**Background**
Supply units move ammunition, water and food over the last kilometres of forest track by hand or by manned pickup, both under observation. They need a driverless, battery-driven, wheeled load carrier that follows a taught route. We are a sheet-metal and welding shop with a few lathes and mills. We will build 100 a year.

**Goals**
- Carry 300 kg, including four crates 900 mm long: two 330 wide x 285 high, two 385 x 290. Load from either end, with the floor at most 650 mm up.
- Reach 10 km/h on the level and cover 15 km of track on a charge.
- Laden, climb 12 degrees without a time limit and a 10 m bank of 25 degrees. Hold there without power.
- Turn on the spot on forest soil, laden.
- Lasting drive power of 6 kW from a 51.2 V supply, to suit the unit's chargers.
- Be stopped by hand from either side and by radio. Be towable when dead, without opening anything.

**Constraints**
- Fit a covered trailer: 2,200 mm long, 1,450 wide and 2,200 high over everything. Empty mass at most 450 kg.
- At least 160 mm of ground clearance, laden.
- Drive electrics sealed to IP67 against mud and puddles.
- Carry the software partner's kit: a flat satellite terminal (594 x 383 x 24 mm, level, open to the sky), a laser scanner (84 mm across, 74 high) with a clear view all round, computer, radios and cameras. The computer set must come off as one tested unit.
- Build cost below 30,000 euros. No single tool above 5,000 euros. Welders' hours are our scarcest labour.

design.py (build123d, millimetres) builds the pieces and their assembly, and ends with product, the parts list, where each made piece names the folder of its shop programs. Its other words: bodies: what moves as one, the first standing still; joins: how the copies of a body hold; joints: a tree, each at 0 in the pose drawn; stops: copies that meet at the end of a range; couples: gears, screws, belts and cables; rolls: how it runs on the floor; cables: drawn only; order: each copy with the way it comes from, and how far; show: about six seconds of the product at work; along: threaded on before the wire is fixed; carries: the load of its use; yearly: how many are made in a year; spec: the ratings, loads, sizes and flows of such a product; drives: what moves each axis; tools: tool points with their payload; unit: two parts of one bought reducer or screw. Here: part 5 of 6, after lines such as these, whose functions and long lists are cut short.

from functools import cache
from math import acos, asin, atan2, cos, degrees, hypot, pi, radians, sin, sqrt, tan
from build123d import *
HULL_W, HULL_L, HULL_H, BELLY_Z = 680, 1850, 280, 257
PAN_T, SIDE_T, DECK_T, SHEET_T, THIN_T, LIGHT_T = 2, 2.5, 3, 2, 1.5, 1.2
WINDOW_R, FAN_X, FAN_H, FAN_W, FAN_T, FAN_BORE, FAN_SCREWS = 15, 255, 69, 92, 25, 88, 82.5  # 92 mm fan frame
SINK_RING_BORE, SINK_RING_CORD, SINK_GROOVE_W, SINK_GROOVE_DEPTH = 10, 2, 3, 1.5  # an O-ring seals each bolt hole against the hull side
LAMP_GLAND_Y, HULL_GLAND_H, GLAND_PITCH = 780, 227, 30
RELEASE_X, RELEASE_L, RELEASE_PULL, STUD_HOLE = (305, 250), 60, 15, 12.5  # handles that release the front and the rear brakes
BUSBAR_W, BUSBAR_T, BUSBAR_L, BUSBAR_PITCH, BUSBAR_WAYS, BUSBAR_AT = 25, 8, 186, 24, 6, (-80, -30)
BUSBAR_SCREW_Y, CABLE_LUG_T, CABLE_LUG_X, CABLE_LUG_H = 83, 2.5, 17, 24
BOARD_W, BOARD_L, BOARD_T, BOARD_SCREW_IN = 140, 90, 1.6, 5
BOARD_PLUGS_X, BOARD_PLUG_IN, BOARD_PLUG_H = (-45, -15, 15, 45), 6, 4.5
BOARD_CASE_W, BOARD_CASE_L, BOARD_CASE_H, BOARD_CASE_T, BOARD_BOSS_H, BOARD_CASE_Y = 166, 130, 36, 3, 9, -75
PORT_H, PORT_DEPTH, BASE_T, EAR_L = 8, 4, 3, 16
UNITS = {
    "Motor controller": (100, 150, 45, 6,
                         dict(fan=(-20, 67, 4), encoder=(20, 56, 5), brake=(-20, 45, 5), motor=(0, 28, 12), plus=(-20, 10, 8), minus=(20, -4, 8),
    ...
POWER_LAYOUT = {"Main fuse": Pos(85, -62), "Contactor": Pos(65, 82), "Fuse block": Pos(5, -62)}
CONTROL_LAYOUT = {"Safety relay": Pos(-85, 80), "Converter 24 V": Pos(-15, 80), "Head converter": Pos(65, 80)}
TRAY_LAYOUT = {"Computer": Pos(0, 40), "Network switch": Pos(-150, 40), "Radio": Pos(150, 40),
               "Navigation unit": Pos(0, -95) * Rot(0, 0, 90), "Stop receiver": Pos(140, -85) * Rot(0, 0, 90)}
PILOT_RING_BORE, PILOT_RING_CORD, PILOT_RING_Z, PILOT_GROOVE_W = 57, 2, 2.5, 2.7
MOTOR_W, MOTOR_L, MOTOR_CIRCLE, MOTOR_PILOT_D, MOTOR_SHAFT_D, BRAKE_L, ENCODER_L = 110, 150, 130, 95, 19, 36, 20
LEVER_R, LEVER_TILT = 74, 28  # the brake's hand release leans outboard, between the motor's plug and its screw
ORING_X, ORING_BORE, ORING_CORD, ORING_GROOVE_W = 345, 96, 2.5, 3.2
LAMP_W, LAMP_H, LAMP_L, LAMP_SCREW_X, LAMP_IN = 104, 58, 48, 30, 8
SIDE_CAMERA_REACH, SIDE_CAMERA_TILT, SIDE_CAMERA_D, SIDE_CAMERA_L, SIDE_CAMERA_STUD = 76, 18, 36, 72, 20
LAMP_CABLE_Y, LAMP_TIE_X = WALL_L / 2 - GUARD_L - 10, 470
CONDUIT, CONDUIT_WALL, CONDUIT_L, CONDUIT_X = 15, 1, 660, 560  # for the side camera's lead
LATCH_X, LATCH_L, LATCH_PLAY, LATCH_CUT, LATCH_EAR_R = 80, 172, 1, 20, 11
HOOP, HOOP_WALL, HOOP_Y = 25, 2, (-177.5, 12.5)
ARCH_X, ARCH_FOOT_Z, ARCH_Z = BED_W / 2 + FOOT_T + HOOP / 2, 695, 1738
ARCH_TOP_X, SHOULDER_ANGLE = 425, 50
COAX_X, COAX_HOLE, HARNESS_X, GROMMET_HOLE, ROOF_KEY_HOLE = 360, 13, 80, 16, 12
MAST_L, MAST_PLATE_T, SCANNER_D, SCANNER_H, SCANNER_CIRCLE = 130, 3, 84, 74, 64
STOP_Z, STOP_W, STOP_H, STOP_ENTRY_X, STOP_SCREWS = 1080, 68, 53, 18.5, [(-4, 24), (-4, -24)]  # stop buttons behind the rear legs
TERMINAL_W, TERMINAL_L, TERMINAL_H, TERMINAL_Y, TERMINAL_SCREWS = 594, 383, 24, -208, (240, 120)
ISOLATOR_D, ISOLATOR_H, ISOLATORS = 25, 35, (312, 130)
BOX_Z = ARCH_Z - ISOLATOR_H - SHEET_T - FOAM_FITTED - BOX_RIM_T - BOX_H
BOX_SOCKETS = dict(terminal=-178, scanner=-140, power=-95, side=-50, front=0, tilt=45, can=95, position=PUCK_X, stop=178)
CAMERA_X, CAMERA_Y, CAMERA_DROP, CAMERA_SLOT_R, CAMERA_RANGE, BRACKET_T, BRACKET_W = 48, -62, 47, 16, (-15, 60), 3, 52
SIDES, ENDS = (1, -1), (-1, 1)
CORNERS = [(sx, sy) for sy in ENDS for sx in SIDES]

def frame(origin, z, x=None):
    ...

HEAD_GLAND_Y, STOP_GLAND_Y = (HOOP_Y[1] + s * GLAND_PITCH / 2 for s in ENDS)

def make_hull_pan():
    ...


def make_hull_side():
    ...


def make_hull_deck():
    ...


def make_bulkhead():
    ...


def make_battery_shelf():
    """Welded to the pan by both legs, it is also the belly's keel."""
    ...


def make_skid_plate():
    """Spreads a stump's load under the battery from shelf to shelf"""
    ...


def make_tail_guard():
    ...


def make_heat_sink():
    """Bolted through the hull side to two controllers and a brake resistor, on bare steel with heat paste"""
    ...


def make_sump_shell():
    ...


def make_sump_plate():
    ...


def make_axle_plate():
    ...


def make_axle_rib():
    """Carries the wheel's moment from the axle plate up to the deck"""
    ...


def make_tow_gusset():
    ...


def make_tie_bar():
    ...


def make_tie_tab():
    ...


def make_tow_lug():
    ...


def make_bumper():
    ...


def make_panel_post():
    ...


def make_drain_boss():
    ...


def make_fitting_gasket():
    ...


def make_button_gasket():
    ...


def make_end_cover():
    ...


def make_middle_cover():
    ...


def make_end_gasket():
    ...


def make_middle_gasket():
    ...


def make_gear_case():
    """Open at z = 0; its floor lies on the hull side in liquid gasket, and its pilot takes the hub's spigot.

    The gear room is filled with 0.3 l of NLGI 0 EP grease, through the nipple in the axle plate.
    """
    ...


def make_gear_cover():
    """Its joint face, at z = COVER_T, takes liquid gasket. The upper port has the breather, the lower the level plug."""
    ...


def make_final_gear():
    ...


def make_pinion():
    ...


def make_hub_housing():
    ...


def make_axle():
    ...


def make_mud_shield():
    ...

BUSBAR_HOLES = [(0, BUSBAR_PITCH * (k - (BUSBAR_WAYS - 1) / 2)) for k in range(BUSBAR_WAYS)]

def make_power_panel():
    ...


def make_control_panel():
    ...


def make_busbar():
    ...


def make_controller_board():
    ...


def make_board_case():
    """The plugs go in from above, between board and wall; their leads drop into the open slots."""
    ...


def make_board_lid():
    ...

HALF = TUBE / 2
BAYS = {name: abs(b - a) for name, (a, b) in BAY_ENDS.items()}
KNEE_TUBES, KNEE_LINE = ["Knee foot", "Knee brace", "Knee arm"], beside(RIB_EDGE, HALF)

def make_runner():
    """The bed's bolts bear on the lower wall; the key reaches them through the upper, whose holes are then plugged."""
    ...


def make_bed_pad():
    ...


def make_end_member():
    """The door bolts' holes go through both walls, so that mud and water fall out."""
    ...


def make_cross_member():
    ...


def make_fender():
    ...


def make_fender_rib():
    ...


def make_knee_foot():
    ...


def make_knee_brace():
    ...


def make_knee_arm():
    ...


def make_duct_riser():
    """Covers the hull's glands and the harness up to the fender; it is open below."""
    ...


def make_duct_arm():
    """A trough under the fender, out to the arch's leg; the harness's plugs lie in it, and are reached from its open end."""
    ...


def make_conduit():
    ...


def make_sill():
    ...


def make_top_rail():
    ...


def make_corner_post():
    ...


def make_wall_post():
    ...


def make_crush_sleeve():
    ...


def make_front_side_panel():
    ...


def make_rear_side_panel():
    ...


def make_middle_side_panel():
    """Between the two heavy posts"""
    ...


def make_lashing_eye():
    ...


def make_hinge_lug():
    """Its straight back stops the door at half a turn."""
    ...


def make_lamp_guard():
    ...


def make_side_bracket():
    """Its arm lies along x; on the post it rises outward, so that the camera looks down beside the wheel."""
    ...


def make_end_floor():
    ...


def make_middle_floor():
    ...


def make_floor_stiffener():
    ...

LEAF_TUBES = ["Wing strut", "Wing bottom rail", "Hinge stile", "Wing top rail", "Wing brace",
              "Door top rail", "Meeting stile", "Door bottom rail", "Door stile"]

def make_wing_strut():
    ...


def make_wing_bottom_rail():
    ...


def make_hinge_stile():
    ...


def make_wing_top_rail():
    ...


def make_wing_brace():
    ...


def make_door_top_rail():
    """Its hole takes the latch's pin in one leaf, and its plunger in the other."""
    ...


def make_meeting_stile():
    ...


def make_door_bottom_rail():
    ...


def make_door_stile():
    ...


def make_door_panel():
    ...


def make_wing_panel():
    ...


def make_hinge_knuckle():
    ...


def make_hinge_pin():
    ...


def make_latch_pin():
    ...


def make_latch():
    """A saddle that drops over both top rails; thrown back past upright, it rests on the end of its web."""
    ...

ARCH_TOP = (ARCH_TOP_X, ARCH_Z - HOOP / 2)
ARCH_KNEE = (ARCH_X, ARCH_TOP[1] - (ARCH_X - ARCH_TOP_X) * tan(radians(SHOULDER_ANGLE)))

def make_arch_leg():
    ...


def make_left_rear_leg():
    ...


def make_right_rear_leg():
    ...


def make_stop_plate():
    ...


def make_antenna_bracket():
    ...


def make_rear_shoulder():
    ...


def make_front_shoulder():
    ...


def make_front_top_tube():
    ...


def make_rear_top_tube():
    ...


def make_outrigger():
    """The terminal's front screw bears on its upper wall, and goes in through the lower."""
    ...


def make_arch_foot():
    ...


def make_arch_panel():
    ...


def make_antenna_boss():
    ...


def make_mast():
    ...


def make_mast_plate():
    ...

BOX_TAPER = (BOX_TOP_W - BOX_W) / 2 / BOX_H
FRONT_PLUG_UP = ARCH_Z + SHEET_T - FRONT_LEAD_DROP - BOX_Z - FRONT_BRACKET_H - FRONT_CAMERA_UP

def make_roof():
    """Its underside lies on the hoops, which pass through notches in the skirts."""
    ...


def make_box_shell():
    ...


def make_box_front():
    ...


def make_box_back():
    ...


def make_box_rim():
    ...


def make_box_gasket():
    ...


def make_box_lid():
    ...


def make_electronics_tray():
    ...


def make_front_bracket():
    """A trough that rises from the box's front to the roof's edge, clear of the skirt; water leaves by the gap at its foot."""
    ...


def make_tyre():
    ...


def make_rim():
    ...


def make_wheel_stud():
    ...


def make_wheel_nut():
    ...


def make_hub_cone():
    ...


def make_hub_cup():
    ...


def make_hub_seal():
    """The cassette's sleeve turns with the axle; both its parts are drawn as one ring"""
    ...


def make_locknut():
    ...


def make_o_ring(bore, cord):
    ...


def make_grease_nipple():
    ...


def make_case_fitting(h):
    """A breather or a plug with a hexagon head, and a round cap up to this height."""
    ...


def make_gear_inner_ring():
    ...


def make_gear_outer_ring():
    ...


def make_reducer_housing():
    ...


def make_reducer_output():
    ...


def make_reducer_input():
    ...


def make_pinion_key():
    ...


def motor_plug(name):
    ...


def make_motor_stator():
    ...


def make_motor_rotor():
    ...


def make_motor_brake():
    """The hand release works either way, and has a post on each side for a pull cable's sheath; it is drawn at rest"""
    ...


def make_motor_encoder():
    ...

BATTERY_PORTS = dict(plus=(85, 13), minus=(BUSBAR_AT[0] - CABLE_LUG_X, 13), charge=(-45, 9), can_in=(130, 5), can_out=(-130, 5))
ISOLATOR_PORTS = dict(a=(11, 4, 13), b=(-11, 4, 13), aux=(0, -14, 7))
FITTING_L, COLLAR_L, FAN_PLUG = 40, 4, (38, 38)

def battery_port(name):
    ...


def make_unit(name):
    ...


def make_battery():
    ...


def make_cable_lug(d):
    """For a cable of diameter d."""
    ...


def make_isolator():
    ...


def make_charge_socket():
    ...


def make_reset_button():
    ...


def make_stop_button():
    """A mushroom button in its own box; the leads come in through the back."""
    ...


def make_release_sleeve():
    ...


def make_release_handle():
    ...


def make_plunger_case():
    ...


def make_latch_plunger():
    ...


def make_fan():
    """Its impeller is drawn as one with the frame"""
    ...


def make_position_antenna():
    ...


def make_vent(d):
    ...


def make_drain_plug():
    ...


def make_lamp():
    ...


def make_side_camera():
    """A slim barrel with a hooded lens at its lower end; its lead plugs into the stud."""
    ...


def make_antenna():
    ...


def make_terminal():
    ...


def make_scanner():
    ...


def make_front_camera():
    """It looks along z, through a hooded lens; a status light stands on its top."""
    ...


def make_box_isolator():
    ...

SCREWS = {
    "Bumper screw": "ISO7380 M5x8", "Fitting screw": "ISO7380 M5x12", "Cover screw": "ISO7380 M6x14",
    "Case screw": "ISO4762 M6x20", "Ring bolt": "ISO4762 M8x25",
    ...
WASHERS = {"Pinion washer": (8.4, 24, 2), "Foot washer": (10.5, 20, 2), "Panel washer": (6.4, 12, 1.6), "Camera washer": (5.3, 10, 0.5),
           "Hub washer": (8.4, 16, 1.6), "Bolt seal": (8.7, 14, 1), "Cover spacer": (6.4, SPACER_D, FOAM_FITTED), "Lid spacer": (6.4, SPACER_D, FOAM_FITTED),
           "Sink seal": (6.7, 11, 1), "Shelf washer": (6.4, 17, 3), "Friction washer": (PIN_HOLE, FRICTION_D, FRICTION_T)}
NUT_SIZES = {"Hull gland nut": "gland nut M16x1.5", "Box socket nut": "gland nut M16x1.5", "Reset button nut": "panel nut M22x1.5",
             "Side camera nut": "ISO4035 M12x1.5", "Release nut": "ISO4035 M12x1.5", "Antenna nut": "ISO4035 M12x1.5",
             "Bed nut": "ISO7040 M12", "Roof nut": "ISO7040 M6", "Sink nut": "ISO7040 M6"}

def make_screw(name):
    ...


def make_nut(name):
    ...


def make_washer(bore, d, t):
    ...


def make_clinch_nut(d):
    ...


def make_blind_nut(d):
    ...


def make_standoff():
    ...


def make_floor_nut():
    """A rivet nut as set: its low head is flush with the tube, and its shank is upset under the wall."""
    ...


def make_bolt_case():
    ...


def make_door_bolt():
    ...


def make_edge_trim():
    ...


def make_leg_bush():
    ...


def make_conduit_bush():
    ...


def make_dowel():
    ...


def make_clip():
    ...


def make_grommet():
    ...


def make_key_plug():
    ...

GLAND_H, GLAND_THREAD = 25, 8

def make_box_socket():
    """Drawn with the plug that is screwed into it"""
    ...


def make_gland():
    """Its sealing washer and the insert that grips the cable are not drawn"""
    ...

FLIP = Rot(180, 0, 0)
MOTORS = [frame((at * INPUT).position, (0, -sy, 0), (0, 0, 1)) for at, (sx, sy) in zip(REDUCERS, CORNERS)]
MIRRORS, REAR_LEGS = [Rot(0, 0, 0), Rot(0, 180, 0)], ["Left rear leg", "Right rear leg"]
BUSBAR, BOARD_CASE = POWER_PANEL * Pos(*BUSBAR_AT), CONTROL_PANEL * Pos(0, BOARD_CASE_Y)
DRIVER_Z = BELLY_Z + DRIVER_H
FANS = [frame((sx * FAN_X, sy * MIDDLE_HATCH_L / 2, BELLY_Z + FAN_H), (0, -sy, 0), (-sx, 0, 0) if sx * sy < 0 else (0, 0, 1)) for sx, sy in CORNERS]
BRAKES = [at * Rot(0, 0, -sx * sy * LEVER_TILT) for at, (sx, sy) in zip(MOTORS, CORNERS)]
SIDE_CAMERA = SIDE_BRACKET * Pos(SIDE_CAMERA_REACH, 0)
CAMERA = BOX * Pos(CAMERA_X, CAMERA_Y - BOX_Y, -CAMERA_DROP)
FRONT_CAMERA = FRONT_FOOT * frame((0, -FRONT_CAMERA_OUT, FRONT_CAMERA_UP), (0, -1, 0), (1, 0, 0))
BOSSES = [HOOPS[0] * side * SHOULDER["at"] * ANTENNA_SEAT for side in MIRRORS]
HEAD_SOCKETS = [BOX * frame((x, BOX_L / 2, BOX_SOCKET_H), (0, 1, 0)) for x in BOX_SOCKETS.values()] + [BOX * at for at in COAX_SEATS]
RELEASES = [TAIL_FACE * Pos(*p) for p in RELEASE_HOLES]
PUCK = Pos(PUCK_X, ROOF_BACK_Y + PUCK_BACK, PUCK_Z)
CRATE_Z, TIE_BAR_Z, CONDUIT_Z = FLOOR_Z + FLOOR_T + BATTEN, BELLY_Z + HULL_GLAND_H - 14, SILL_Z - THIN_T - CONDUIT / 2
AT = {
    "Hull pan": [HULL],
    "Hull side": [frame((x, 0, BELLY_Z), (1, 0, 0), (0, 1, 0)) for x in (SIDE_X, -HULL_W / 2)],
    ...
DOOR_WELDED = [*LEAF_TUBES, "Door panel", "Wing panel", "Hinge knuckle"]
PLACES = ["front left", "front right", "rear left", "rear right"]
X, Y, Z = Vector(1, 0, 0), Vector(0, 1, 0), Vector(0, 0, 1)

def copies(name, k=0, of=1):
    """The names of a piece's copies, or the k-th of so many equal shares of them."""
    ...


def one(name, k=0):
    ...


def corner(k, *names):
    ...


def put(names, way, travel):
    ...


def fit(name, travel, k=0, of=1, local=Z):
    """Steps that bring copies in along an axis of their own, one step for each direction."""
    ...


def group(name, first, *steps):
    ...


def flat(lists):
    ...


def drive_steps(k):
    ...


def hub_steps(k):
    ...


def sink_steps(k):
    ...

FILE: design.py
def door_steps(k):
    (sx, sy), name = CORNERS[k], f"{PLACES[k]} door"
    lower, upper = corner(k, "Hinge pin")
    return [
        *group(name, corner(k, LEAF_TUBES[-1]), *(put(corner(k, n), -sy * Y, 40) for n in DOOR_WELDED[:8] + DOOR_WELDED[9:11]),
               put(corner(k, "Hinge knuckle"), sx * X, 30)),
        *put([f"@{name}"], sy * Y, 60), *put(corner(k, "Friction washer"), sy * Y, 25), *put([lower], -Z, 110), *put([upper], Z, 110), *fit("Clip", 20, k, 5, -X),
        *put(corner(k, "Bolt case", "Door bolt"), Z, 30),  # welded on with the door hung, to meet its hole; the door comes off again for coating
    ]


def sides(name, travel):
    return flat(put(copies(name, k, 2), sx * X, travel) for k, sx in enumerate(SIDES))


# Each weldment is coated before anything is screwed to it
ORDER = [
    *flat(group(f"shelf {k + 1}", [one("Battery shelf", k)], fit("Shelf nut", 10, k, 2)) for k in range(2)),
    *group("deck", ["Hull deck-1"], fit("Deck nut", 10)),

    *group("hull", ["Hull pan-1"], fit("Pan nut", 10), sides("Hull side", 30), fit("Axle plate", 30), fit("Axle rib", 30, local=X),
           put(copies("Sump plate"), -Z, 80), put(copies("Sump shell"), -Z, 80), fit("Drain boss", 20), fit("Tow lug", 30, local=Y),
           fit("Panel post", 300), put(["@shelf 1"], Z, 300), put(["@shelf 2"], Z, 300), put(copies("Bulkhead"), Z, 300),
           put(copies("Tow gusset") + copies("Tie bar"), Z, 170), put(["@deck"], Z, 20), put(["Tail guard-1"], Y, 20)),
    {"put": ["@hull"]}, *fit("Edge trim", 20),
    *flat(fit(name, 60) for name in ("Drain plug", "Hull gland", "Hull vent", "Button gasket", "Fitting gasket",
                                     "Reset button", "Isolator", "Charge socket", "Fitting screw")),
    *flat(put(corner(k, "Release sleeve", "Release handle"), Y, 80) for k in range(4)),
    *flat(fit(name, 130) for name in ("Hull gland nut", "Reset button nut", "Release nut")),
    *put(["Bumper-1"], -Y, 80), *fit("Bumper screw", 20), *fit("Skid plate", 20), *fit("Skid screw", 20),
    *[{"put": corner(k, "Fan"), "path": [[0, -60 * sy, 0], [-60 * sx, 0, 0], [0, 0, 300]]} for k, (sx, sy) in enumerate(CORNERS)], *fit("Fan screw", 130),
    *flat(sink_steps(k) for k in range(2)), *fit("Sink seal", 30), *fit("Sink bolt", 45),
    *[{"put": [copy], "path": [[-120 * SIDES[k % 2], 0, 0], [0, 0, 300]]} for k, copy in enumerate(copies("Motor controller") + copies("Brake resistor"))],
    *fit("Sink nut", 60),
    *flat(drive_steps(k) + hub_steps(k) for k in range(4)),
    *group("power panel", ["Power panel-1"],
           *(fit(name, 90) for name in (*POWER_LAYOUT, "Busbar", "Power unit screw", "Busbar screw",
                                        "Battery lug", "Cable lug", "Converter lug", "Lug screw"))),
    *group("control panel", ["Control panel-1"],
           *(fit(name, 90) for name in ("Panel nut", *CONTROL_LAYOUT, "Board case", "Control unit screw", "Controller board")),
           fit("Board screw", 50, 0, 2)),
    *put(["@power panel"], Z, 300), *put(["@control panel"], Z, 300),
    *fit("Panel washer", 300), *fit("Panel screw", 300),
    *fit("Board lid", 300), *fit("Board screw", 300, 1, 2),  # once the board's plugs are in
    *flat(fit(name, 300) for name in ("Battery", "Shelf washer", "Shelf screw")),
    *flat(fit(name, 20) for name in ("End gasket", "Middle gasket", "Cover spacer", "End cover", "Middle cover", "Cover screw")),
    *group("bed", ["Runner-1"], put(copies("End member") + copies("Cross member"), Z, 50), put(["Runner-2"], Z, 50), sides("Fender", 30),
           *(put(copies(name), Z, 200) for name in ("Fender rib", *KNEE_TUBES, "Sill", "Corner post", "Wall post")),
           put(copies("Top rail"), Z, 50), *(sides(name, 40) for name in BAYS), sides("Crush sleeve", 45),
           put(copies("Lashing eye"), Z, 80), *(put(corner(k, "Hinge lug"), sx * X, 30) for k, (sx, _) in enumerate(CORNERS)),
           put(copies("Lamp guard") + copies("Tie tab") + copies("Bed pad") + copies("Conduit"), -Z, 30),
           sides("Duct riser", 30), put(copies("Duct arm"), -Z, 30), put(["Side bracket-1"], -X, 30)),
    *put(["@bed"], Z, 100), *put(["Conduit bush-1"], -Y, 20), {"put": ["Conduit bush-2"], "path": [[0, 16, 0], [0, 0, -10], [-100, 0, 0]]},
    *fit("Floor nut", 20), *fit("Bed bolt", 70), *fit("Key plug", 20),
    *[{"put": copies("Bed nut", k, 2), "path": [[0, 0, -30], [300 * sx, 0, 0]]} for k, sx in enumerate(SIDES)],
    *flat(group(f"floor {k + 1}", [floor], put(under, -Z, 20)) + put([f"@floor {k + 1}"], Z, 500) for k, (floor, under) in enumerate(
        [("End floor-1", ["Floor stiffener-1"]), ("End floor-2", ["Floor stiffener-2"]), ("Middle floor-1", copies("Floor stiffener", 1, 2))])),
    *fit("Floor screw", 20), *fit("Lamp", 70, local=-Y), *fit("Lamp screw", 20), *fit("Side camera", 40, local=-Z), *fit("Side camera nut", 30),
    *flat(put(corner(k, "Rim", "Tyre"), sx * X, 220) for k, (sx, _) in enumerate(CORNERS)), *fit("Wheel nut", 150),
    *flat(door_steps(k) for k in range(4)), *fit("Latch", 40), *fit("Latch pin", 50), *fit("Clip", 40, 4, 5, -X),
    # Like the bolts, each plunger is welded on with the doors hung, to meet its hole
    *flat(put([one("Plunger case", k), one("Latch plunger", k)], SIDES[k] * Y, 20) for k in range(2)),
    *group("arch", ["Rear top tube-1"], put(copies("Rear shoulder"), Y, 40), put([one(name) for name in REAR_LEGS], Y, 40),
           put(copies("Arch foot") + copies("Arch panel"), -Y, 250),
           put(copies("Arch leg"), -Y, 40), put(copies("Front shoulder"), -Y, 40), put(["Front top tube-1"], -Y, 40),
           fit("Outrigger", 20), fit("Antenna boss", 20), put(["Mast-1", "Antenna bracket-1", *copies("Stop plate")], Y, 20), fit("Mast plate", 20)),
    *group("bushed arch", ["@arch"], fit("Leg bush", 20, local=-Z)),
    *put(["@bushed arch"], Z, 400), *fit("Foot washer", 20), *fit("Foot bolt", 55), *fit("Antenna", 20), *flat(fit("Grommet", 20, k, 7) for k in range(6)),
    *flat(fit(name, 20) for name in ("Stop button", "Stop screw", "Position antenna", "Antenna nut")),
    *group("roof", ["Roof-1"], fit("Grommet", 20, 6, 7), fit("Box isolator", 20, local=-Z), fit("Roof screw", 20)),
    {"put": ["@roof"], "path": [[0, 0, 40], [0, -500, 0]]}, *fit("Roof bolt", 45), *fit("Roof nut", 20),
    *fit("Satellite terminal", 20), *fit("Terminal screw", 45), *fit("Scanner", 20), *fit("Scanner screw", 20),
    *group("tray", ["Electronics tray-1"], fit("Tray nut", 10)),
    *group("autonomy box", ["Box shell-1"], fit("Standoff", 20, local=-Z), put(["Box front-1"], -Y, 20),
           put(["Box back-1"], Y, 20), fit("Box rim", 20), put(["Keel rail-1", "Camera bracket-1"], -Z, 20), put(["Front bracket-1"], -Y, 30),
           fit("Heat pad", 110), put(["@tray"], Z, 110), *(fit(name, 110) for name in (*TRAY_LAYOUT, "Tray screw")),
           *(fit(name, 20) for name in ("Box socket", "Box vent", "Box socket nut", "Box gasket", "Lid spacer", "Box lid", "Lid screw")),
           put(["Camera-1"], X, 20), fit("Camera washer", 20), fit("Camera screw", 20), fit("Front camera", 50), fit("Front camera screw", 20)),
    *put(["@autonomy box"], -Z, 100), *fit("Isolator screw", 120),
    *[{"put": [copy], "path": [[0, 0, rise], [0, -1400, 0]]} for name, rise in (("Lower crate", 360), ("Crate", 70)) for copy in copies(name)],
]


def cable(d, *points, finish="black rubber", bend=3.4):
    """A cable on the frame through these corners, each rounded to so many diameters."""
    points = [Vector(p) for p in points]
    ways = [(b - a).normalized() for a, b in zip(points, points[1:])]
    through = [(points[0], ways[0])]
    for p, before, after in zip(points[1:], ways, ways[1:]):
        cut = bend * d * tan(radians(before.get_angle(after)) / 2)
        through += [(p - before * cut, before), (p + after * cut, after)] if cut > 0.5 else []
    return {"d": d, "finish": finish, "through": [["frame", list(p), list(way)] for p, way in [*through, (points[-1], ways[-1])]]}


def mouth(at):
    return (at * Pos(0, 0, PORT_H - PORT_DEPTH)).position


def port(name, key, k=0):
    x, y, _ = UNITS[name][4][key]
    return mouth(AT[name][k] * Pos(x, y, UNITS[name][2]))


def over(p, z):
    return Vector(p.X, p.Y, z)


def arc_over(d, a, b, z, **finish):
    return cable(d, a, over(a, z), over(b, z), b, **finish)


def lane(a, b, x, z):
    """From over a, along the channel beside the battery, to over b."""
    return [over(a, z), (x, a.Y, z), (x, b.Y, z), over(b, z)]


def to_driver(key, k, x, z):
    """From a lane beside the battery, straight down or up and into a controller's socket."""
    end = port("Motor controller", key, k)
    return [(CORNERS[k][0] * x, end.Y, z), (CORNERS[k][0] * x, end.Y, end.Z), end]


def driver_chain(key, a, b, x, finish):
    return cable(5, *to_driver(f"{key}_out", a, x, CHAIN_Z)[::-1], *to_driver(f"{key}_in", b, x, CHAIN_Z), finish=finish)


def tail_port(name, k=0, x=0, y=0):
    return mouth(AT[name][k] * Pos(x, y, -FITTING_L) * FLIP)


def board_plug(k, side, z):
    """The plug on the board, the way out of its case, and the rise to z."""
    at = lambda y: (BOARD_CASE * Pos(BOARD_PLUGS_X[k], side * y, BOARD_BOSS_H + BOARD_T + BOARD_PLUG_H)).position
    return [at(BOARD_L / 2 - BOARD_PLUG_IN), at(BOARD_CASE_L / 2 + 22), over(at(BOARD_CASE_L / 2 + 22), z)]


def box_plug(key, y):
    """From behind the box into the plug in one of its sockets."""
    end = (HEAD_SOCKETS[list(BOX_SOCKETS).index(key)] * Pos(0, 0, GLAND_H - PORT_DEPTH)).position
    return [(end.X, y, end.Z), end]


def pigtail(socket_at, unit, key):
    """Inside the box, from a bulkhead socket to a unit."""
    start, turn = ((socket_at * Pos(0, 0, z)).position for z in (PORT_DEPTH - GLAND_THREAD, -28))
    return cable(UNITS[unit][4][key][2], start, turn, over(port(unit, key), turn.Z), port(unit, key))


def up_the_arch(sx, aside, key, rise=0):
    """Inside a rear leg, past the roof bolt, out of the top tube and to the box."""
    y, z = HOOP_Y[1] + aside, ARCH_TOP[1] + rise
    return [(sx * ARCH_X, y, ARCH_KNEE[1]), (sx * ARCH_TOP_X, y, z), (sx * (HARNESS_X + 100), y, z), (sx * HARNESS_X, HOOP_Y[1] - 6.5, z),
            (sx * HARNESS_X, LOOP_Y + 3 * rise, z), *box_plug(key, LOOP_Y + 3 * rise)]


def to_leg(sx, x, y, inboard, aside):
    """From a lane through the hull's gland at y, and by the duct to the foot of a rear leg."""
    return [(sx * x, y, GLAND_Z), (sx * OUTSIDE_X, y, GLAND_Z), (sx * OUTSIDE_X, y, UNDER_FENDER_Z),
            (sx * (ARCH_X - inboard), HOOP_Y[1] + aside, UNDER_FENDER_Z)]


def to_stop_button(sx, inboard):
    """From inside a rear leg, through its grommet and into the button's box."""
    x = sx * (ARCH_X - inboard)
    return [(x, HOOP_Y[1] - 1, STOP_Z), (x, HOOP_Y[1] + HOOP / 2 + BRACKET_T + 12, STOP_Z)]


def motor_cables(k):
    sx, sy = CORNERS[k]
    fan = mouth(FANS[k] * Pos(*FAN_PLUG, FAN_T))
    for key, a, d, y, finish in (("motor", mouth(MOTORS[k] * motor_plug("motor")), 12, None, ORANGE), ("fan", fan, 4, 310, "black rubber"),
                                 ("brake", mouth(BRAKES[k] * motor_plug("brake")), 5, None, "black rubber"),
                                 ("encoder", mouth(MOTORS[k] * motor_plug("encoder")), 5, 290, GREEN)):
        b = port("Motor controller", key, k)
        yield cable(d, a, (a.X, sy * y if y else b.Y, a.Z), (a.X, b.Y, b.Z), b, finish=finish)
    z = 518 - 10 * (k // 2)
    for key, a, x, finish in (("plus", port("Fuse block", f"o{k}"), 246, RED), ("minus", LUG_ENDS[k + 1], 258, "black rubber")):
        yield cable(8, a, over(a, z), (sx * x, a.Y, z), *to_driver(key, k, x, z), finish=finish)


def release_cable(k):
    """The pull cable from a handle on the tail to a brake's hand release."""
    sx, sy = CORNERS[k]
    start, end = (RELEASES[k] * Pos(0, 0, -RELEASE_L)).position, (BRAKES[k] * Pos(LEVER_R, 0, MOTOR_L + BRAKE_L / 2)).position
    way = [(sx * 274, 660, LOW_LANE_Z), (sx * 274, -200, LOW_LANE_Z), (end.X, -300, end.Z)] if sy < 0 else [(end.X, 720, end.Z)]
    return cable(5, start, start - 25 * Y, *way, end, finish=GREY, bend=15)


def lamp_cable(k):
    sx, sy = CORNERS[k]
    start, end = board_plug((3, 0, 2, 1)[k], -1, TOP_LANE_Z if sy > 0 else GLAND_Z), mouth(AT["Lamp"][k] * frame((0, LAMP_L, LAMP_H / 2), (0, 1, 0)))
    back = [(sx * 312, -700, TOP_LANE_Z), (sx * 312, 700, TOP_LANE_Z), (sx * 312, LAMP_GLAND_Y, GLAND_Z)] if sy > 0 else []
    behind_guard = sy * LAMP_CABLE_Y
    return cable(5, *start, *back, (sx * OUTSIDE_X, sy * LAMP_GLAND_Y, GLAND_Z), (sx * OUTSIDE_X, sy * LAMP_GLAND_Y, 580),
                 (sx * OUTSIDE_X, behind_guard, 650), (end.X, behind_guard, end.Z), end)


def antenna_cables(k):
    sx, at = SIDES[k], HEAD_SOCKETS[len(BOX_SOCKETS) + k]
    outside = [(at * Pos(0, 0, z)).position for z in ((COAX_X - abs(at.position.X)) * hypot(1, BOX_TAPER), GLAND_H - PORT_DEPTH)]
    return [cable(4, (BOSSES[k] * Pos(0, 0, 1)).position, (sx * COAX_X, HOOP_Y[0], ARCH_TOP[1] + 4), *outside),
            pigtail(at, ("Stop receiver", "Radio")[k], "antenna")]


def tilt_cable():
    fixed = cable(4, *box_plug("tilt", 25))
    loop = [["camera", list(mouth(CAMERA * frame((19, 22, -14), (0, 1, 0)))), [0, 1, 0]],
            ["frame", [-25, 15, BOX_Z - 85], [-0.5, 0, 0.8]], ["frame", [20, 50, BOX_Z + 40], [0.4, 0, 1]]]
    return {**fixed, "through": loop + fixed["through"]}


RED, ORANGE, GREEN, YELLOW, GREY = "red rubber", "orange rubber", "green rubber", "yellow rubber", "grey rubber"
# Cable ways
CHAIN_Z, LOW_LANE_Z, GLAND_Z, HIGH_LANE_Z, TOP_LANE_Z = 300, 474, BELLY_Z + HULL_GLAND_H, 495, 506
OUTSIDE_X, UNDER_FENDER_Z, LOOP_Y = 388, 660, 65
LUG_ENDS = [(BUSBAR * Pos(-CABLE_LUG_X, y, BUSBAR_T + CABLE_LUG_H - PORT_DEPTH)).position for _, y in BUSBAR_HOLES]
CELL = {key: mouth(AT["Battery"][0] * battery_port(key)) for key in BATTERY_PORTS}
SWITCH = {key: tail_port("Isolator", 0, x, y) for key, (x, y, _) in ISOLATOR_PORTS.items()}
RELAY = {key: port("Safety relay", key) for key in UNITS["Safety relay"][4]}
SCANNER_PLUG = mouth(AT["Scanner"][0] * frame((0, SCANNER_D / 2 - 1, 11), (0, 1, 0)))
TERMINAL_PLUG = mouth(AT["Satellite terminal"][0] * frame((BOX_SOCKETS["terminal"], TERMINAL_L / 2, TERMINAL_H / 2 - 1), (0, 1, 0)))
FRONT_PLUG, SIDE_PLUG = (FRONT_CAMERA * Pos(0, FRONT_PLUG_UP, PORT_DEPTH)).position, mouth(SIDE_CAMERA * Pos(0, 0, SIDE_CAMERA_STUD))
OVER_LID_Z = ARCH_Z - ISOLATOR_H + 5
# The unit, and its socket, that each of the box's rear sockets leads to
PIGTAILS = {**{key: ("Network switch", key) for key in ("terminal", "scanner")}, **{key: ("Computer", key) for key in ("power", "side", "front", "tilt", "can")},
            "position": ("Navigation unit", "antenna"), "stop": ("Stop receiver", "loop")}

# Rails
#   51.2 V, 300 A for 10 s: battery, 350 A fuse, isolator, contactor, fuse block; 50 mm2; back by the busbar.
#   51.2 V, 100 A each: fuse block and busbar to the four motor controllers; 16 mm2. Each controller feeds the fan of its motor.
#   51.2 V, 15 A: the isolator's fused outlet, ahead of the contactor, to both converters; 4 mm2.
#   24 V, 10 A: converter to the controller board (four lamps, 2 A, each on its own fuse) and to the safety relay
#   (contactor coil, four brakes of 0.7 A, stop receiver).
#   48 V, 4 A: head converter up the arch to the computer and on to the switch; 2 x 1 mm2. The computer feeds the cameras (12 V) and the
#   navigation unit (5 V), and that its antenna; the switch feeds scanner, terminal and radio over their network cables.
# Each motor (36 A rated, 72 A for 10 s, 3 x 6 mm2), its brake and its encoder have a cable to their controller's output or input.
# The controllers share their load over CAN, and together draw 300 A at most.
# CAN runs from the board through the left controllers, the battery's monitor and the right controllers; a second CAN runs up the arch.
# Braking: the brake resistors hang on the controllers' side of the contactor, and take what a full, cold or cut-off battery refuses
# (3 kJ for a laden stop). The charger ends at 95 %; if the resistors still grow hot, the controllers slow down and then stop on the brakes.
# Stop circuit: both buttons and the stop receiver lie in series in the safety relay's two channels, with no computer between; the board's
# enable can only open them too. The instant contacts give every controller its quick stop and tell the board. After 1 s the delayed
# contacts take away both channels of safe torque off and the brakes' only 24 V, so that the springs close whatever the motors generate,
# and drop the contactor. All this runs to the drives in one cable a side. The reset button works only if the contactor's mirror contact has closed.
# Towing: pull and lock the four handles on the tail. The controllers refuse to drive while a brake's own switch reads released without current.
# The harness is tied to the tie bars and tabs, and parts at sealed plugs in the ducts; ties and those plugs are not drawn
# The arch's leads are drawn in before their plugs are fitted. The box unplugs, and is opened on the bench.
CABLES = [
    cable(13, CELL["plus"], over(port("Main fuse", "a"), CELL["plus"].Z), port("Main fuse", "a"), finish=RED),
    cable(13, port("Main fuse", "b"), over(port("Main fuse", "b"), SWITCH["a"].Z), SWITCH["a"], finish=RED),
    cable(13, SWITCH["b"], over(port("Contactor", "a"), SWITCH["b"].Z), port("Contactor", "a"), finish=RED),
    arc_over(13, port("Contactor", "b"), port("Fuse block", "feed"), 430, finish=RED),
    cable(13, CELL["minus"], over(LUG_ENDS[0], CELL["minus"].Z), LUG_ENDS[0]),
    cable(9, tail_port("Charge socket"), tail_port("Charge socket") - 90 * Y, CELL["charge"] + 420 * Y, CELL["charge"], finish=ORANGE),
    *flat(motor_cables(k) for k in range(4)),
    *[cable(8, port("Brake resistor", "link", k), (sx * 255, port("Brake resistor", "link", k).Y, DRIVER_Z), *to_driver("link", k, 255, DRIVER_Z)[1:], finish=RED)
      for k, sx in enumerate(SIDES)],
    cable(7, SWITCH["aux"], SWITCH["aux"] - 40 * Y, (-150, 750, SWITCH["aux"].Z), (-274, 680, HIGH_LANE_Z),
          *lane(SWITCH["aux"], port("Converter 24 V", "feed"), -274, HIGH_LANE_Z)[2:], port("Converter 24 V", "feed"), finish=RED),
    cable(7, LUG_ENDS[5], *lane(LUG_ENDS[5], port("Converter 24 V", "back"), -286, GLAND_Z), port("Converter 24 V", "back")),
    arc_over(7, port("Converter 24 V", "loop"), port("Head converter", "feed"), 365),
    arc_over(5, port("Converter 24 V", "relay"), RELAY["supply"], 400),
    cable(5, *board_plug(1, 1, 360), over(port("Converter 24 V", "board"), 360), port("Converter 24 V", "board")),
    cable(5, *board_plug(0, 1, 400), over(RELAY["board"], 400), RELAY["board"], finish=YELLOW),
    cable(5, port("Contactor", "coil"), *lane(port("Contactor", "coil"), RELAY["coil"], 286, LOW_LANE_Z), RELAY["coil"], finish=YELLOW),
    cable(5, tail_port("Reset button"), *lane(tail_port("Reset button") - 210 * Y, RELAY["reset"], 298, HIGH_LANE_Z), RELAY["reset"], finish=YELLOW),
    *[cable(5, RELAY[f"drives{k}"], over(RELAY[f"drives{k}"], LOW_LANE_Z), (sx * 236, RELAY[f"drives{k}"].Y, LOW_LANE_Z),
            *to_driver("stop_in", k, 236, LOW_LANE_Z), finish=YELLOW) for k, sx in enumerate(SIDES)],
    *[driver_chain("stop", k, k + 2, 270, YELLOW) for k in range(2)],
    *[cable(5, RELAY[f"stop{k}"], over(RELAY[f"stop{k}"], GLAND_Z), (sx * 298, RELAY[f"stop{k}"].Y, GLAND_Z),
            *to_leg(sx, 298, STOP_GLAND_Y, -3, 2.5), *to_stop_button(sx, -3), finish=YELLOW) for k, sx in enumerate(SIDES)],
    cable(5, *to_stop_button(1, 3)[::-1], *up_the_arch(1, 6, "stop", 3.2), finish=YELLOW),
    cable(5, *board_plug(2, 1, TOP_LANE_Z), (228, -606, TOP_LANE_Z), *to_driver("can_in", 0, 228, TOP_LANE_Z), finish=GREEN),
    driver_chain("can", 0, 2, 262, GREEN), driver_chain("can", 3, 1, 262, GREEN),
    *[cable(5, *to_driver(key, k, 228, LOW_LANE_Z)[::-1], (CORNERS[k][0] * 228, 400, LOW_LANE_Z), CELL[cell] + 106 * Y, CELL[cell], finish=GREEN)
      for key, k, cell in (("can_out", 2, "can_in"), ("can_in", 3, "can_out"))],
    *[lamp_cable(k) for k in range(4)],
    *[release_cable(k) for k in range(4)],
    cable(6, port("Head converter", "out"), over(port("Head converter", "out"), TOP_LANE_Z), (-298, -470, TOP_LANE_Z), (-310, -350, GLAND_Z),
          *to_leg(-1, 310, HEAD_GLAND_Y, 0, -4), *up_the_arch(-1, -6.8, "power", -2)),
    cable(5, *board_plug(3, 1, HIGH_LANE_Z), (310, -606, HIGH_LANE_Z), (310, -400, GLAND_Z),
          *to_leg(1, 310, HEAD_GLAND_Y, 0, -4), *up_the_arch(1, -6.8, "can", -2)),
    cable(4, SIDE_PLUG, (SIDE_CAMERA * Pos(0, 0, SIDE_CAMERA_STUD + 30)).position, (-600, -828, 812), (-592, -800, 720), (-590, -722, 694),
          (-CONDUIT_X, -690, CONDUIT_Z), (-CONDUIT_X, 6, CONDUIT_Z), (-CONDUIT_X - 5, 14, 668),
          (4 - ARCH_X, HOOP_Y[1] + 3, 668), (5 - ARCH_X, HOOP_Y[1] + 4, STOP_Z + 50), *up_the_arch(-1, 5.6, "side", 3.2)),
    *flat(antenna_cables(k) for k in range(2)),
    cable(4, (PUCK * Pos(0, 0, -12)).position, *box_plug("position", PUCK.position.Y)),
    cable(5, TERMINAL_PLUG, (TERMINAL_PLUG.X, LOOP_Y, TERMINAL_PLUG.Z), *box_plug("terminal", LOOP_Y)),
    cable(5, SCANNER_PLUG, SCANNER_PLUG + 25 * Y, *box_plug("scanner", LOOP_Y + 20)),
    cable(4, FRONT_PLUG, FRONT_PLUG + 40 * Y, over(FRONT_PLUG + 90 * Y, OVER_LID_Z), (0, LOOP_Y, OVER_LID_Z), *box_plug("front", LOOP_Y)),
    tilt_cable(),
    *[pigtail(at, *PIGTAILS[key]) for at, key in zip(HEAD_SOCKETS, BOX_SOCKETS)],
    arc_over(5, port("Computer", "net"), port("Network switch", "computer"), BOX_Z + 80, finish=GREEN),
    arc_over(5, port("Computer", "loop"), port("Network switch", "power"), BOX_Z + 80, finish=RED),
    arc_over(5, port("Radio", "net"), port("Network switch", "radio"), BOX_Z + 74, finish=GREEN),
    arc_over(4, port("Computer", "nav"), port("Navigation unit", "computer"), BOX_Z + 76, finish=GREEN),
]

# The latch turns until the outer corner of its web lies on the rail
LATCH_OPEN = degrees(atan2(HALF + SHEET_T, -LATCH_CUT) - asin(HALF / hypot(HALF + SHEET_T, LATCH_CUT)))
# 4.8 Nm x 45 x 0.9, up to 66 rpm: 16 degrees on a dirt track, fully laden. Above that the field is weakened, at 1.5 kW a motor.
# The controllers hold the peak to what reducer and axle bear; it covers a laden turn on the spot (283 Nm) and a 30 degree bank.
WHEEL_RATED, WHEEL_PEAK, WHEEL_RPM, PAYLOAD_KG = 194, 390, 88, 300


def joint(name, moves, at, axis, base="frame", kind="hinge", **more):
    return {"name": name, "type": kind, "on": base, "moves": moves, "at": list(at.position), "axis": list(axis), **more}


if __name__ == "__main__":
    assembly = Compound(children=[
        *[at * make_hull_pan() for at in AT["Hull pan"]],  # Hull pan
        *[at * make_hull_side() for at in AT["Hull side"]],  # Hull side
        *[at * make_hull_deck() for at in AT["Hull deck"]],  # Hull deck
        *[at * make_blind_nut(5) for at in AT["Pan nut"]],  # Pan nut
        *[at * make_blind_nut(6) for at in AT["Deck nut"]],  # Deck nut
        *[at * make_bulkhead() for at in AT["Bulkhead"]],  # Bulkhead
        *[at * make_edge_trim() for at in AT["Edge trim"]],  # Edge trim
        *[at * make_tie_bar() for at in AT["Tie bar"]],  # Tie bar
        *[at * make_battery_shelf() for at in AT["Battery shelf"]],  # Battery shelf
        *[at * make_clinch_nut(6) for at in AT["Shelf nut"]],  # Shelf nut
        *[at * make_sump_shell() for at in AT["Sump shell"]],  # Sump shell
        *[at * make_sump_plate() for at in AT["Sump plate"]],  # Sump plate
        *[at * make_axle_plate() for at in AT["Axle plate"]],  # Axle plate
        *[at * make_axle_rib() for at in AT["Axle rib"]],  # Axle rib
        *[at * make_tow_gusset() for at in AT["Tow gusset"]],  # Tow gusset
        *[at * make_tow_lug() for at in AT["Tow lug"]],  # Tow lug
        *[at * make_panel_post() for at in AT["Panel post"]],  # Panel post
        *[at * make_drain_boss() for at in AT["Drain boss"]],  # Drain boss
        *[at * make_drain_plug() for at in AT["Drain plug"]],  # Drain plug
        *[at * make_bumper() for at in AT["Bumper"]],  # Bumper
        *[at * make_screw(SCREWS["Bumper screw"]) for at in AT["Bumper screw"]],  # Bumper screw
        *[at * make_skid_plate() for at in AT["Skid plate"]],  # Skid plate
        *[at * make_screw(SCREWS["Skid screw"]) for at in AT["Skid screw"]],  # Skid screw
        *[at * make_tail_guard() for at in AT["Tail guard"]],  # Tail guard
        *[at * make_gland() for at in AT["Hull gland"]],  # Hull gland
        *[at * make_nut(NUT_SIZES["Hull gland nut"]) for at in AT["Hull gland nut"]],  # Hull gland nut
        *[at * make_vent(24) for at in AT["Hull vent"]],  # Hull vent
        *[at * make_button_gasket() for at in AT["Button gasket"]],  # Button gasket
        *[at * make_reset_button() for at in AT["Reset button"]],  # Reset button
        *[at * make_nut(NUT_SIZES["Reset button nut"]) for at in AT["Reset button nut"]],  # Reset button nut
        *[at * make_release_sleeve() for at in AT["Release sleeve"]],  # Release sleeve
        *[at * make_release_handle() for at in AT["Release handle"]],  # Release handle
        *[at * make_nut(NUT_SIZES["Release nut"]) for at in AT["Release nut"]],  # Release nut
        *[at * make_fitting_gasket() for at in AT["Fitting gasket"]],  # Fitting gasket
        *[at * make_isolator() for at in AT["Isolator"]],  # Isolator
        *[at * make_charge_socket() for at in AT["Charge socket"]],  # Charge socket
        *[at * make_screw(SCREWS["Fitting screw"]) for at in AT["Fitting screw"]],  # Fitting screw
        *[at * make_end_gasket() for at in AT["End gasket"]],  # End gasket
        *[at * make_middle_gasket() for at in AT["Middle gasket"]],  # Middle gasket
        *[at * make_end_cover() for at in AT["End cover"]],  # End cover
        *[at * make_middle_cover() for at in AT["Middle cover"]],  # Middle cover
        *[at * make_washer(*WASHERS["Cover spacer"]) for at in AT["Cover spacer"]],  # Cover spacer
        *[at * make_screw(SCREWS["Cover screw"]) for at in AT["Cover screw"]],  # Cover screw
        *[at * make_gear_case() for at in AT["Gear case"]],  # Gear case
        *[at * make_gear_cover() for at in AT["Gear cover"]],  # Gear cover
        *[at * make_dowel() for at in AT["Case dowel"]],  # Case dowel
        *[at * make_grease_nipple() for at in AT["Grease nipple"]],  # Grease nipple
        *[at * make_case_fitting(7) for at in AT["Case breather"]],  # Case breather
        *[at * make_case_fitting(4) for at in AT["Case plug"]],  # Case plug
        *[at * make_screw(SCREWS["Case screw"]) for at in AT["Case screw"]],  # Case screw
        *[at * make_washer(*WASHERS["Bolt seal"]) for at in AT["Bolt seal"]],  # Bolt seal
        *[at * make_screw(SCREWS["Ring bolt"]) for at in AT["Ring bolt"]],  # Ring bolt
        *[at * make_final_gear() for at in AT["Final gear"]],  # Final gear
        *[at * make_gear_inner_ring() for at in AT["Gear inner ring"]],  # Gear inner ring
        *[at * make_gear_outer_ring() for at in AT["Gear outer ring"]],  # Gear outer ring
        *[at * make_pinion() for at in AT["Pinion"]],  # Pinion
        *[at * make_pinion_key() for at in AT["Pinion key"]],  # Pinion key
        *[at * make_washer(*WASHERS["Pinion washer"]) for at in AT["Pinion washer"]],  # Pinion washer
        *[at * make_screw(SCREWS["Pinion screw"]) for at in AT["Pinion screw"]],  # Pinion screw
        *[at * make_reducer_housing() for at in AT["Reducer housing"]],  # Reducer housing
        *[at * make_reducer_output() for at in AT["Reducer output"]],  # Reducer output
        *[at * make_reducer_input() for at in AT["Reducer input"]],  # Reducer input
        *[at * make_o_ring(PILOT_RING_BORE, PILOT_RING_CORD) for at in AT["Reducer O-ring"]],  # Reducer O-ring
        *[at * make_screw(SCREWS["Reducer screw"]) for at in AT["Reducer screw"]],  # Reducer screw
        *[at * make_motor_stator() for at in AT["Motor stator"]],  # Motor stator
        *[at * make_motor_rotor() for at in AT["Motor rotor"]],  # Motor rotor
        *[at * make_motor_brake() for at in AT["Motor brake"]],  # Motor brake
        *[at * make_motor_encoder() for at in AT["Motor encoder"]],  # Motor encoder
        *[at * make_screw(SCREWS["Motor screw"]) for at in AT["Motor screw"]],  # Motor screw
        *[at * make_hub_housing() for at in AT["Hub housing"]],  # Hub housing
        *[at * make_o_ring(ORING_BORE, ORING_CORD) for at in AT["Hub O-ring"]],  # Hub O-ring
        *[at * make_washer(*WASHERS["Hub washer"]) for at in AT["Hub washer"]],  # Hub washer
        *[at * make_screw(SCREWS["Hub bolt"]) for at in AT["Hub bolt"]],  # Hub bolt
        *[at * make_hub_cone() for at in AT["Hub cone"]],  # Hub cone
        *[at * make_hub_cup() for at in AT["Hub cup"]],  # Hub cup
        *[at * make_hub_seal() for at in AT["Hub seal"]],  # Hub seal
        *[at * make_axle() for at in AT["Axle"]],  # Axle
        *[at * make_mud_shield() for at in AT["Mud shield"]],  # Mud shield
        *[at * make_locknut() for at in AT["Locknut"]],  # Locknut
        *[at * make_wheel_stud() for at in AT["Wheel stud"]],  # Wheel stud
        *[at * make_rim() for at in AT["Rim"]],  # Rim
        *[at * make_tyre() for at in AT["Tyre"]],  # Tyre
        *[at * make_wheel_nut() for at in AT["Wheel nut"]],  # Wheel nut
        *[at * make_battery() for at in AT["Battery"]],  # Battery
        *[at * make_washer(*WASHERS["Shelf washer"]) for at in AT["Shelf washer"]],  # Shelf washer
        *[at * make_screw(SCREWS["Shelf screw"]) for at in AT["Shelf screw"]],  # Shelf screw
        *[at * make_unit("Motor controller") for at in AT["Motor controller"]],  # Motor controller
        *[at * make_unit("Brake resistor") for at in AT["Brake resistor"]],  # Brake resistor
        *[at * make_heat_sink() for at in AT["Heat sink"]],  # Heat sink
        *[at * make_o_ring(SINK_RING_BORE, SINK_RING_CORD) for at in AT["Sink O-ring"]],  # Sink O-ring
        *[at * make_washer(*WASHERS["Sink seal"]) for at in AT["Sink seal"]],  # Sink seal
        *[at * make_screw(SCREWS["Sink bolt"]) for at in AT["Sink bolt"]],  # Sink bolt
        *[at * make_nut(NUT_SIZES["Sink nut"]) for at in AT["Sink nut"]],  # Sink nut
        *[at * make_fan() for at in AT["Fan"]],  # Fan
        *[at * make_screw(SCREWS["Fan screw"]) for at in AT["Fan screw"]],  # Fan screw
        *[at * make_power_panel() for at in AT["Power panel"]],  # Power panel
        *[at * make_control_panel() for at in AT["Control panel"]],  # Control panel
        *[at * make_clinch_nut(5) for at in AT["Panel nut"]],  # Panel nut
        *[at * make_washer(*WASHERS["Panel washer"]) for at in AT["Panel washer"]],  # Panel washer
        *[at * make_screw(SCREWS["Panel screw"]) for at in AT["Panel screw"]],  # Panel screw
        *[at * make_unit("Main fuse") for at in AT["Main fuse"]],  # Main fuse
        *[at * make_unit("Contactor") for at in AT["Contactor"]],  # Contactor
        *[at * make_unit("Fuse block") for at in AT["Fuse block"]],  # Fuse block
        *[at * make_unit("Safety relay") for at in AT["Safety relay"]],  # Safety relay
        *[at * make_unit("Converter 24 V") for at in AT["Converter 24 V"]],  # Converter 24 V
        *[at * make_unit("Head converter") for at in AT["Head converter"]],  # Head converter
        *[at * make_unit("Computer") for at in AT["Computer"]],  # Computer
        *[at * make_unit("Network switch") for at in AT["Network switch"]],  # Network switch
        *[at * make_unit("Radio") for at in AT["Radio"]],  # Radio
        *[at * make_unit("Navigation unit") for at in AT["Navigation unit"]],  # Navigation unit
        *[at * make_unit("Stop receiver") for at in AT["Stop receiver"]],  # Stop receiver
        *[at * make_screw(SCREWS["Power unit screw"]) for at in AT["Power unit screw"]],  # Power unit screw
        *[at * make_screw(SCREWS["Busbar screw"]) for at in AT["Busbar screw"]],  # Busbar screw
        *[at * make_screw(SCREWS["Control unit screw"]) for at in AT["Control unit screw"]],  # Control unit screw
        *[at * make_busbar() for at in AT["Busbar"]],  # Busbar
        *[at * make_cable_lug(13) for at in AT["Battery lug"]],  # Battery lug
        *[at * make_cable_lug(8) for at in AT["Cable lug"]],  # Cable lug
        *[at * make_cable_lug(7) for at in AT["Converter lug"]],  # Converter lug
        *[at * make_screw(SCREWS["Lug screw"]) for at in AT["Lug screw"]],  # Lug screw
        *[at * make_board_case() for at in AT["Board case"]],  # Board case
        *[at * make_controller_board() for at in AT["Controller board"]],  # Controller board
        *[at * make_board_lid() for at in AT["Board lid"]],  # Board lid
        *[at * make_screw(SCREWS["Board screw"]) for at in AT["Board screw"]],  # Board screw
        *[at * make_runner() for at in AT["Runner"]],  # Runner
        *[at * make_end_member() for at in AT["End member"]],  # End member
        *[at * make_cross_member() for at in AT["Cross member"]],  # Cross member
        *[at * make_fender() for at in AT["Fender"]],  # Fender
        *[at * make_fender_rib() for at in AT["Fender rib"]],  # Fender rib
        *[at * make_knee_foot() for at in AT["Knee foot"]],  # Knee foot
        *[at * make_knee_brace() for at in AT["Knee brace"]],  # Knee brace
        *[at * make_knee_arm() for at in AT["Knee arm"]],  # Knee arm
        *[at * make_bed_pad() for at in AT["Bed pad"]],  # Bed pad
        *[at * make_duct_riser() for at in AT["Duct riser"]],  # Duct riser
        *[at * make_duct_arm() for at in AT["Duct arm"]],  # Duct arm
        *[at * make_conduit() for at in AT["Conduit"]],  # Conduit

        *[at * make_conduit_bush() for at in AT["Conduit bush"]],  # Conduit bush
        *[at * make_sill() for at in AT["Sill"]],  # Sill
        *[at * make_top_rail() for at in AT["Top rail"]],  # Top rail
        *[at * make_corner_post() for at in AT["Corner post"]],  # Corner post
        *[at * make_wall_post() for at in AT["Wall post"]],  # Wall post
        *[at * make_front_side_panel() for at in AT["Front side panel"]],  # Front side panel
        *[at * make_middle_side_panel() for at in AT["Middle side panel"]],  # Middle side panel
        *[at * make_rear_side_panel() for at in AT["Rear side panel"]],  # Rear side panel
        *[at * make_crush_sleeve() for at in AT["Crush sleeve"]],  # Crush sleeve
        *[at * make_lashing_eye() for at in AT["Lashing eye"]],  # Lashing eye
        *[at * make_hinge_lug() for at in AT["Hinge lug"]],  # Hinge lug
        *[at * make_lamp_guard() for at in AT["Lamp guard"]],  # Lamp guard
        *[at * make_tie_tab() for at in AT["Tie tab"]],  # Tie tab
        *[at * make_lamp() for at in AT["Lamp"]],  # Lamp
        *[at * make_screw(SCREWS["Lamp screw"]) for at in AT["Lamp screw"]],  # Lamp screw
        *[at * make_side_bracket() for at in AT["Side bracket"]],  # Side bracket
        *[at * make_side_camera() for at in AT["Side camera"]],  # Side camera
        *[at * make_nut(NUT_SIZES["Side camera nut"]) for at in AT["Side camera nut"]],  # Side camera nut
        *[at * make_screw(SCREWS["Bed bolt"]) for at in AT["Bed bolt"]],  # Bed bolt
        *[at * make_nut(NUT_SIZES["Bed nut"]) for at in AT["Bed nut"]],  # Bed nut
        *[at * make_key_plug() for at in AT["Key plug"]],  # Key plug
        *[at * make_end_floor() for at in AT["End floor"]],  # End floor
        *[at * make_middle_floor() for at in AT["Middle floor"]],  # Middle floor
        *[at * make_floor_stiffener() for at in AT["Floor stiffener"]],  # Floor stiffener
        *[at * make_floor_nut() for at in AT["Floor nut"]],  # Floor nut
        *[at * make_screw(SCREWS["Floor screw"]) for at in AT["Floor screw"]],  # Floor screw
        *[at * make_wing_strut() for at in AT["Wing strut"]],  # Wing strut
        *[at * make_wing_bottom_rail() for at in AT["Wing bottom rail"]],  # Wing bottom rail
        *[at * make_hinge_stile() for at in AT["Hinge stile"]],  # Hinge stile
        *[at * make_wing_top_rail() for at in AT["Wing top rail"]],  # Wing top rail
        *[at * make_wing_brace() for at in AT["Wing brace"]],  # Wing brace
        *[at * make_door_top_rail() for at in AT["Door top rail"]],  # Door top rail
        *[at * make_meeting_stile() for at in AT["Meeting stile"]],  # Meeting stile
        *[at * make_door_bottom_rail() for at in AT["Door bottom rail"]],  # Door bottom rail
        *[at * make_door_stile() for at in AT["Door stile"]],  # Door stile
        *[at * make_door_panel() for at in AT["Door panel"]],  # Door panel
        *[at * make_wing_panel() for at in AT["Wing panel"]],  # Wing panel
        *[at * make_hinge_knuckle() for at in AT["Hinge knuckle"]],  # Hinge knuckle
        *[at * make_washer(*WASHERS["Friction washer"]) for at in AT["Friction washer"]],  # Friction washer
        *[at * make_bolt_case() for at in AT["Bolt case"]],  # Bolt case
        *[at * make_door_bolt() for at in AT["Door bolt"]],  # Door bolt
        *[at * make_hinge_pin() for at in AT["Hinge pin"]],  # Hinge pin
        *[at * make_latch_pin() for at in AT["Latch pin"]],  # Latch pin
        *[at * make_clip() for at in AT["Clip"]],  # Clip
        *[at * make_latch() for at in AT["Latch"]],  # Latch
        *[at * make_plunger_case() for at in AT["Plunger case"]],  # Plunger case
        *[at * make_latch_plunger() for at in AT["Latch plunger"]],  # Latch plunger
        *[at * make_arch_leg() for at in AT["Arch leg"]],  # Arch leg
        *[at * make_left_rear_leg() for at in AT["Left rear leg"]],  # Left rear leg
        *[at * make_right_rear_leg() for at in AT["Right rear leg"]],  # Right rear leg
        *[at * make_stop_plate() for at in AT["Stop plate"]],  # Stop plate
        *[at * make_stop_button() for at in AT["Stop button"]],  # Stop button
        *[at * make_screw(SCREWS["Stop screw"]) for at in AT["Stop screw"]],  # Stop screw
        *[at * make_antenna_bracket() for at in AT["Antenna bracket"]],  # Antenna bracket
        *[at * make_position_antenna() for at in AT["Position antenna"]],  # Position antenna
        *[at * make_nut(NUT_SIZES["Antenna nut"]) for at in AT["Antenna nut"]],  # Antenna nut
        *[at * make_front_shoulder() for at in AT["Front shoulder"]],  # Front shoulder
        *[at * make_rear_shoulder() for at in AT["Rear shoulder"]],  # Rear shoulder
        *[at * make_front_top_tube() for at in AT["Front top tube"]],  # Front top tube
        *[at * make_rear_top_tube() for at in AT["Rear top tube"]],  # Rear top tube
        *[at * make_outrigger() for at in AT["Outrigger"]],  # Outrigger
        *[at * make_leg_bush() for at in AT["Leg bush"]],  # Leg bush
        *[at * make_arch_foot() for at in AT["Arch foot"]],  # Arch foot
        *[at * make_arch_panel() for at in AT["Arch panel"]],  # Arch panel
        *[at * make_washer(*WASHERS["Foot washer"]) for at in AT["Foot washer"]],  # Foot washer
        *[at * make_screw(SCREWS["Foot bolt"]) for at in AT["Foot bolt"]],  # Foot bolt
        *[at * make_grommet() for at in AT["Grommet"]],  # Grommet
        *[at * make_antenna_boss() for at in AT["Antenna boss"]],  # Antenna boss
        *[at * make_antenna() for at in AT["Antenna"]],  # Antenna
        *[at * make_mast() for at in AT["Mast"]],  # Mast
        *[at * make_mast_plate() for at in AT["Mast plate"]],  # Mast plate
        *[at * make_scanner() for at in AT["Scanner"]],  # Scanner
        *[at * make_screw(SCREWS["Scanner screw"]) for at in AT["Scanner screw"]],  # Scanner screw
        *[at * make_roof() for at in AT["Roof"]],  # Roof
        *[at * make_screw(SCREWS["Roof bolt"]) for at in AT["Roof bolt"]],  # Roof bolt
        *[at * make_nut(NUT_SIZES["Roof nut"]) for at in AT["Roof nut"]],  # Roof nut
        *[at * make_terminal() for at in AT["Satellite terminal"]],  # Satellite terminal
        *[at * make_screw(SCREWS["Terminal screw"]) for at in AT["Terminal screw"]],  # Terminal screw
        *[at * make_screw(SCREWS["Roof screw"]) for at in AT["Roof screw"]],  # Roof screw
        *[at * make_front_bracket() for at in AT["Front bracket"]],  # Front bracket
        *[at * make_front_camera() for at in AT["Front camera"]],  # Front camera
        *[at * make_screw(SCREWS["Front camera screw"]) for at in AT["Front camera screw"]],  # Front camera screw
        *[at * make_box_isolator() for at in AT["Box isolator"]],  # Box isolator
        *[at * make_screw(SCREWS["Isolator screw"]) for at in AT["Isolator screw"]],  # Isolator screw
        *[at * make_box_shell() for at in AT["Box shell"]],  # Box shell
        *[at * make_box_front() for at in AT["Box front"]],  # Box front
        *[at * make_box_back() for at in AT["Box back"]],  # Box back
        *[at * make_box_rim() for at in AT["Box rim"]],  # Box rim
        *[at * make_box_gasket() for at in AT["Box gasket"]],  # Box gasket
        *[at * make_washer(*WASHERS["Lid spacer"]) for at in AT["Lid spacer"]],  # Lid spacer
        *[at * make_box_lid() for at in AT["Box lid"]],  # Box lid
        *[at * make_screw(SCREWS["Lid screw"]) for at in AT["Lid screw"]],  # Lid screw
        *[at * make_box_socket() for at in AT["Box socket"]],  # Box socket
        *[at * make_nut(NUT_SIZES["Box socket nut"]) for at in AT["Box socket nut"]],  # Box socket nut
        *[at * make_vent(54) for at in AT["Box vent"]],  # Box vent
        *[at * make_standoff() for at in AT["Standoff"]],  # Standoff
        *[at * make_electronics_tray() for at in AT["Electronics tray"]],  # Electronics tray
        *[at * make_clinch_nut(4) for at in AT["Tray nut"]],  # Tray nut
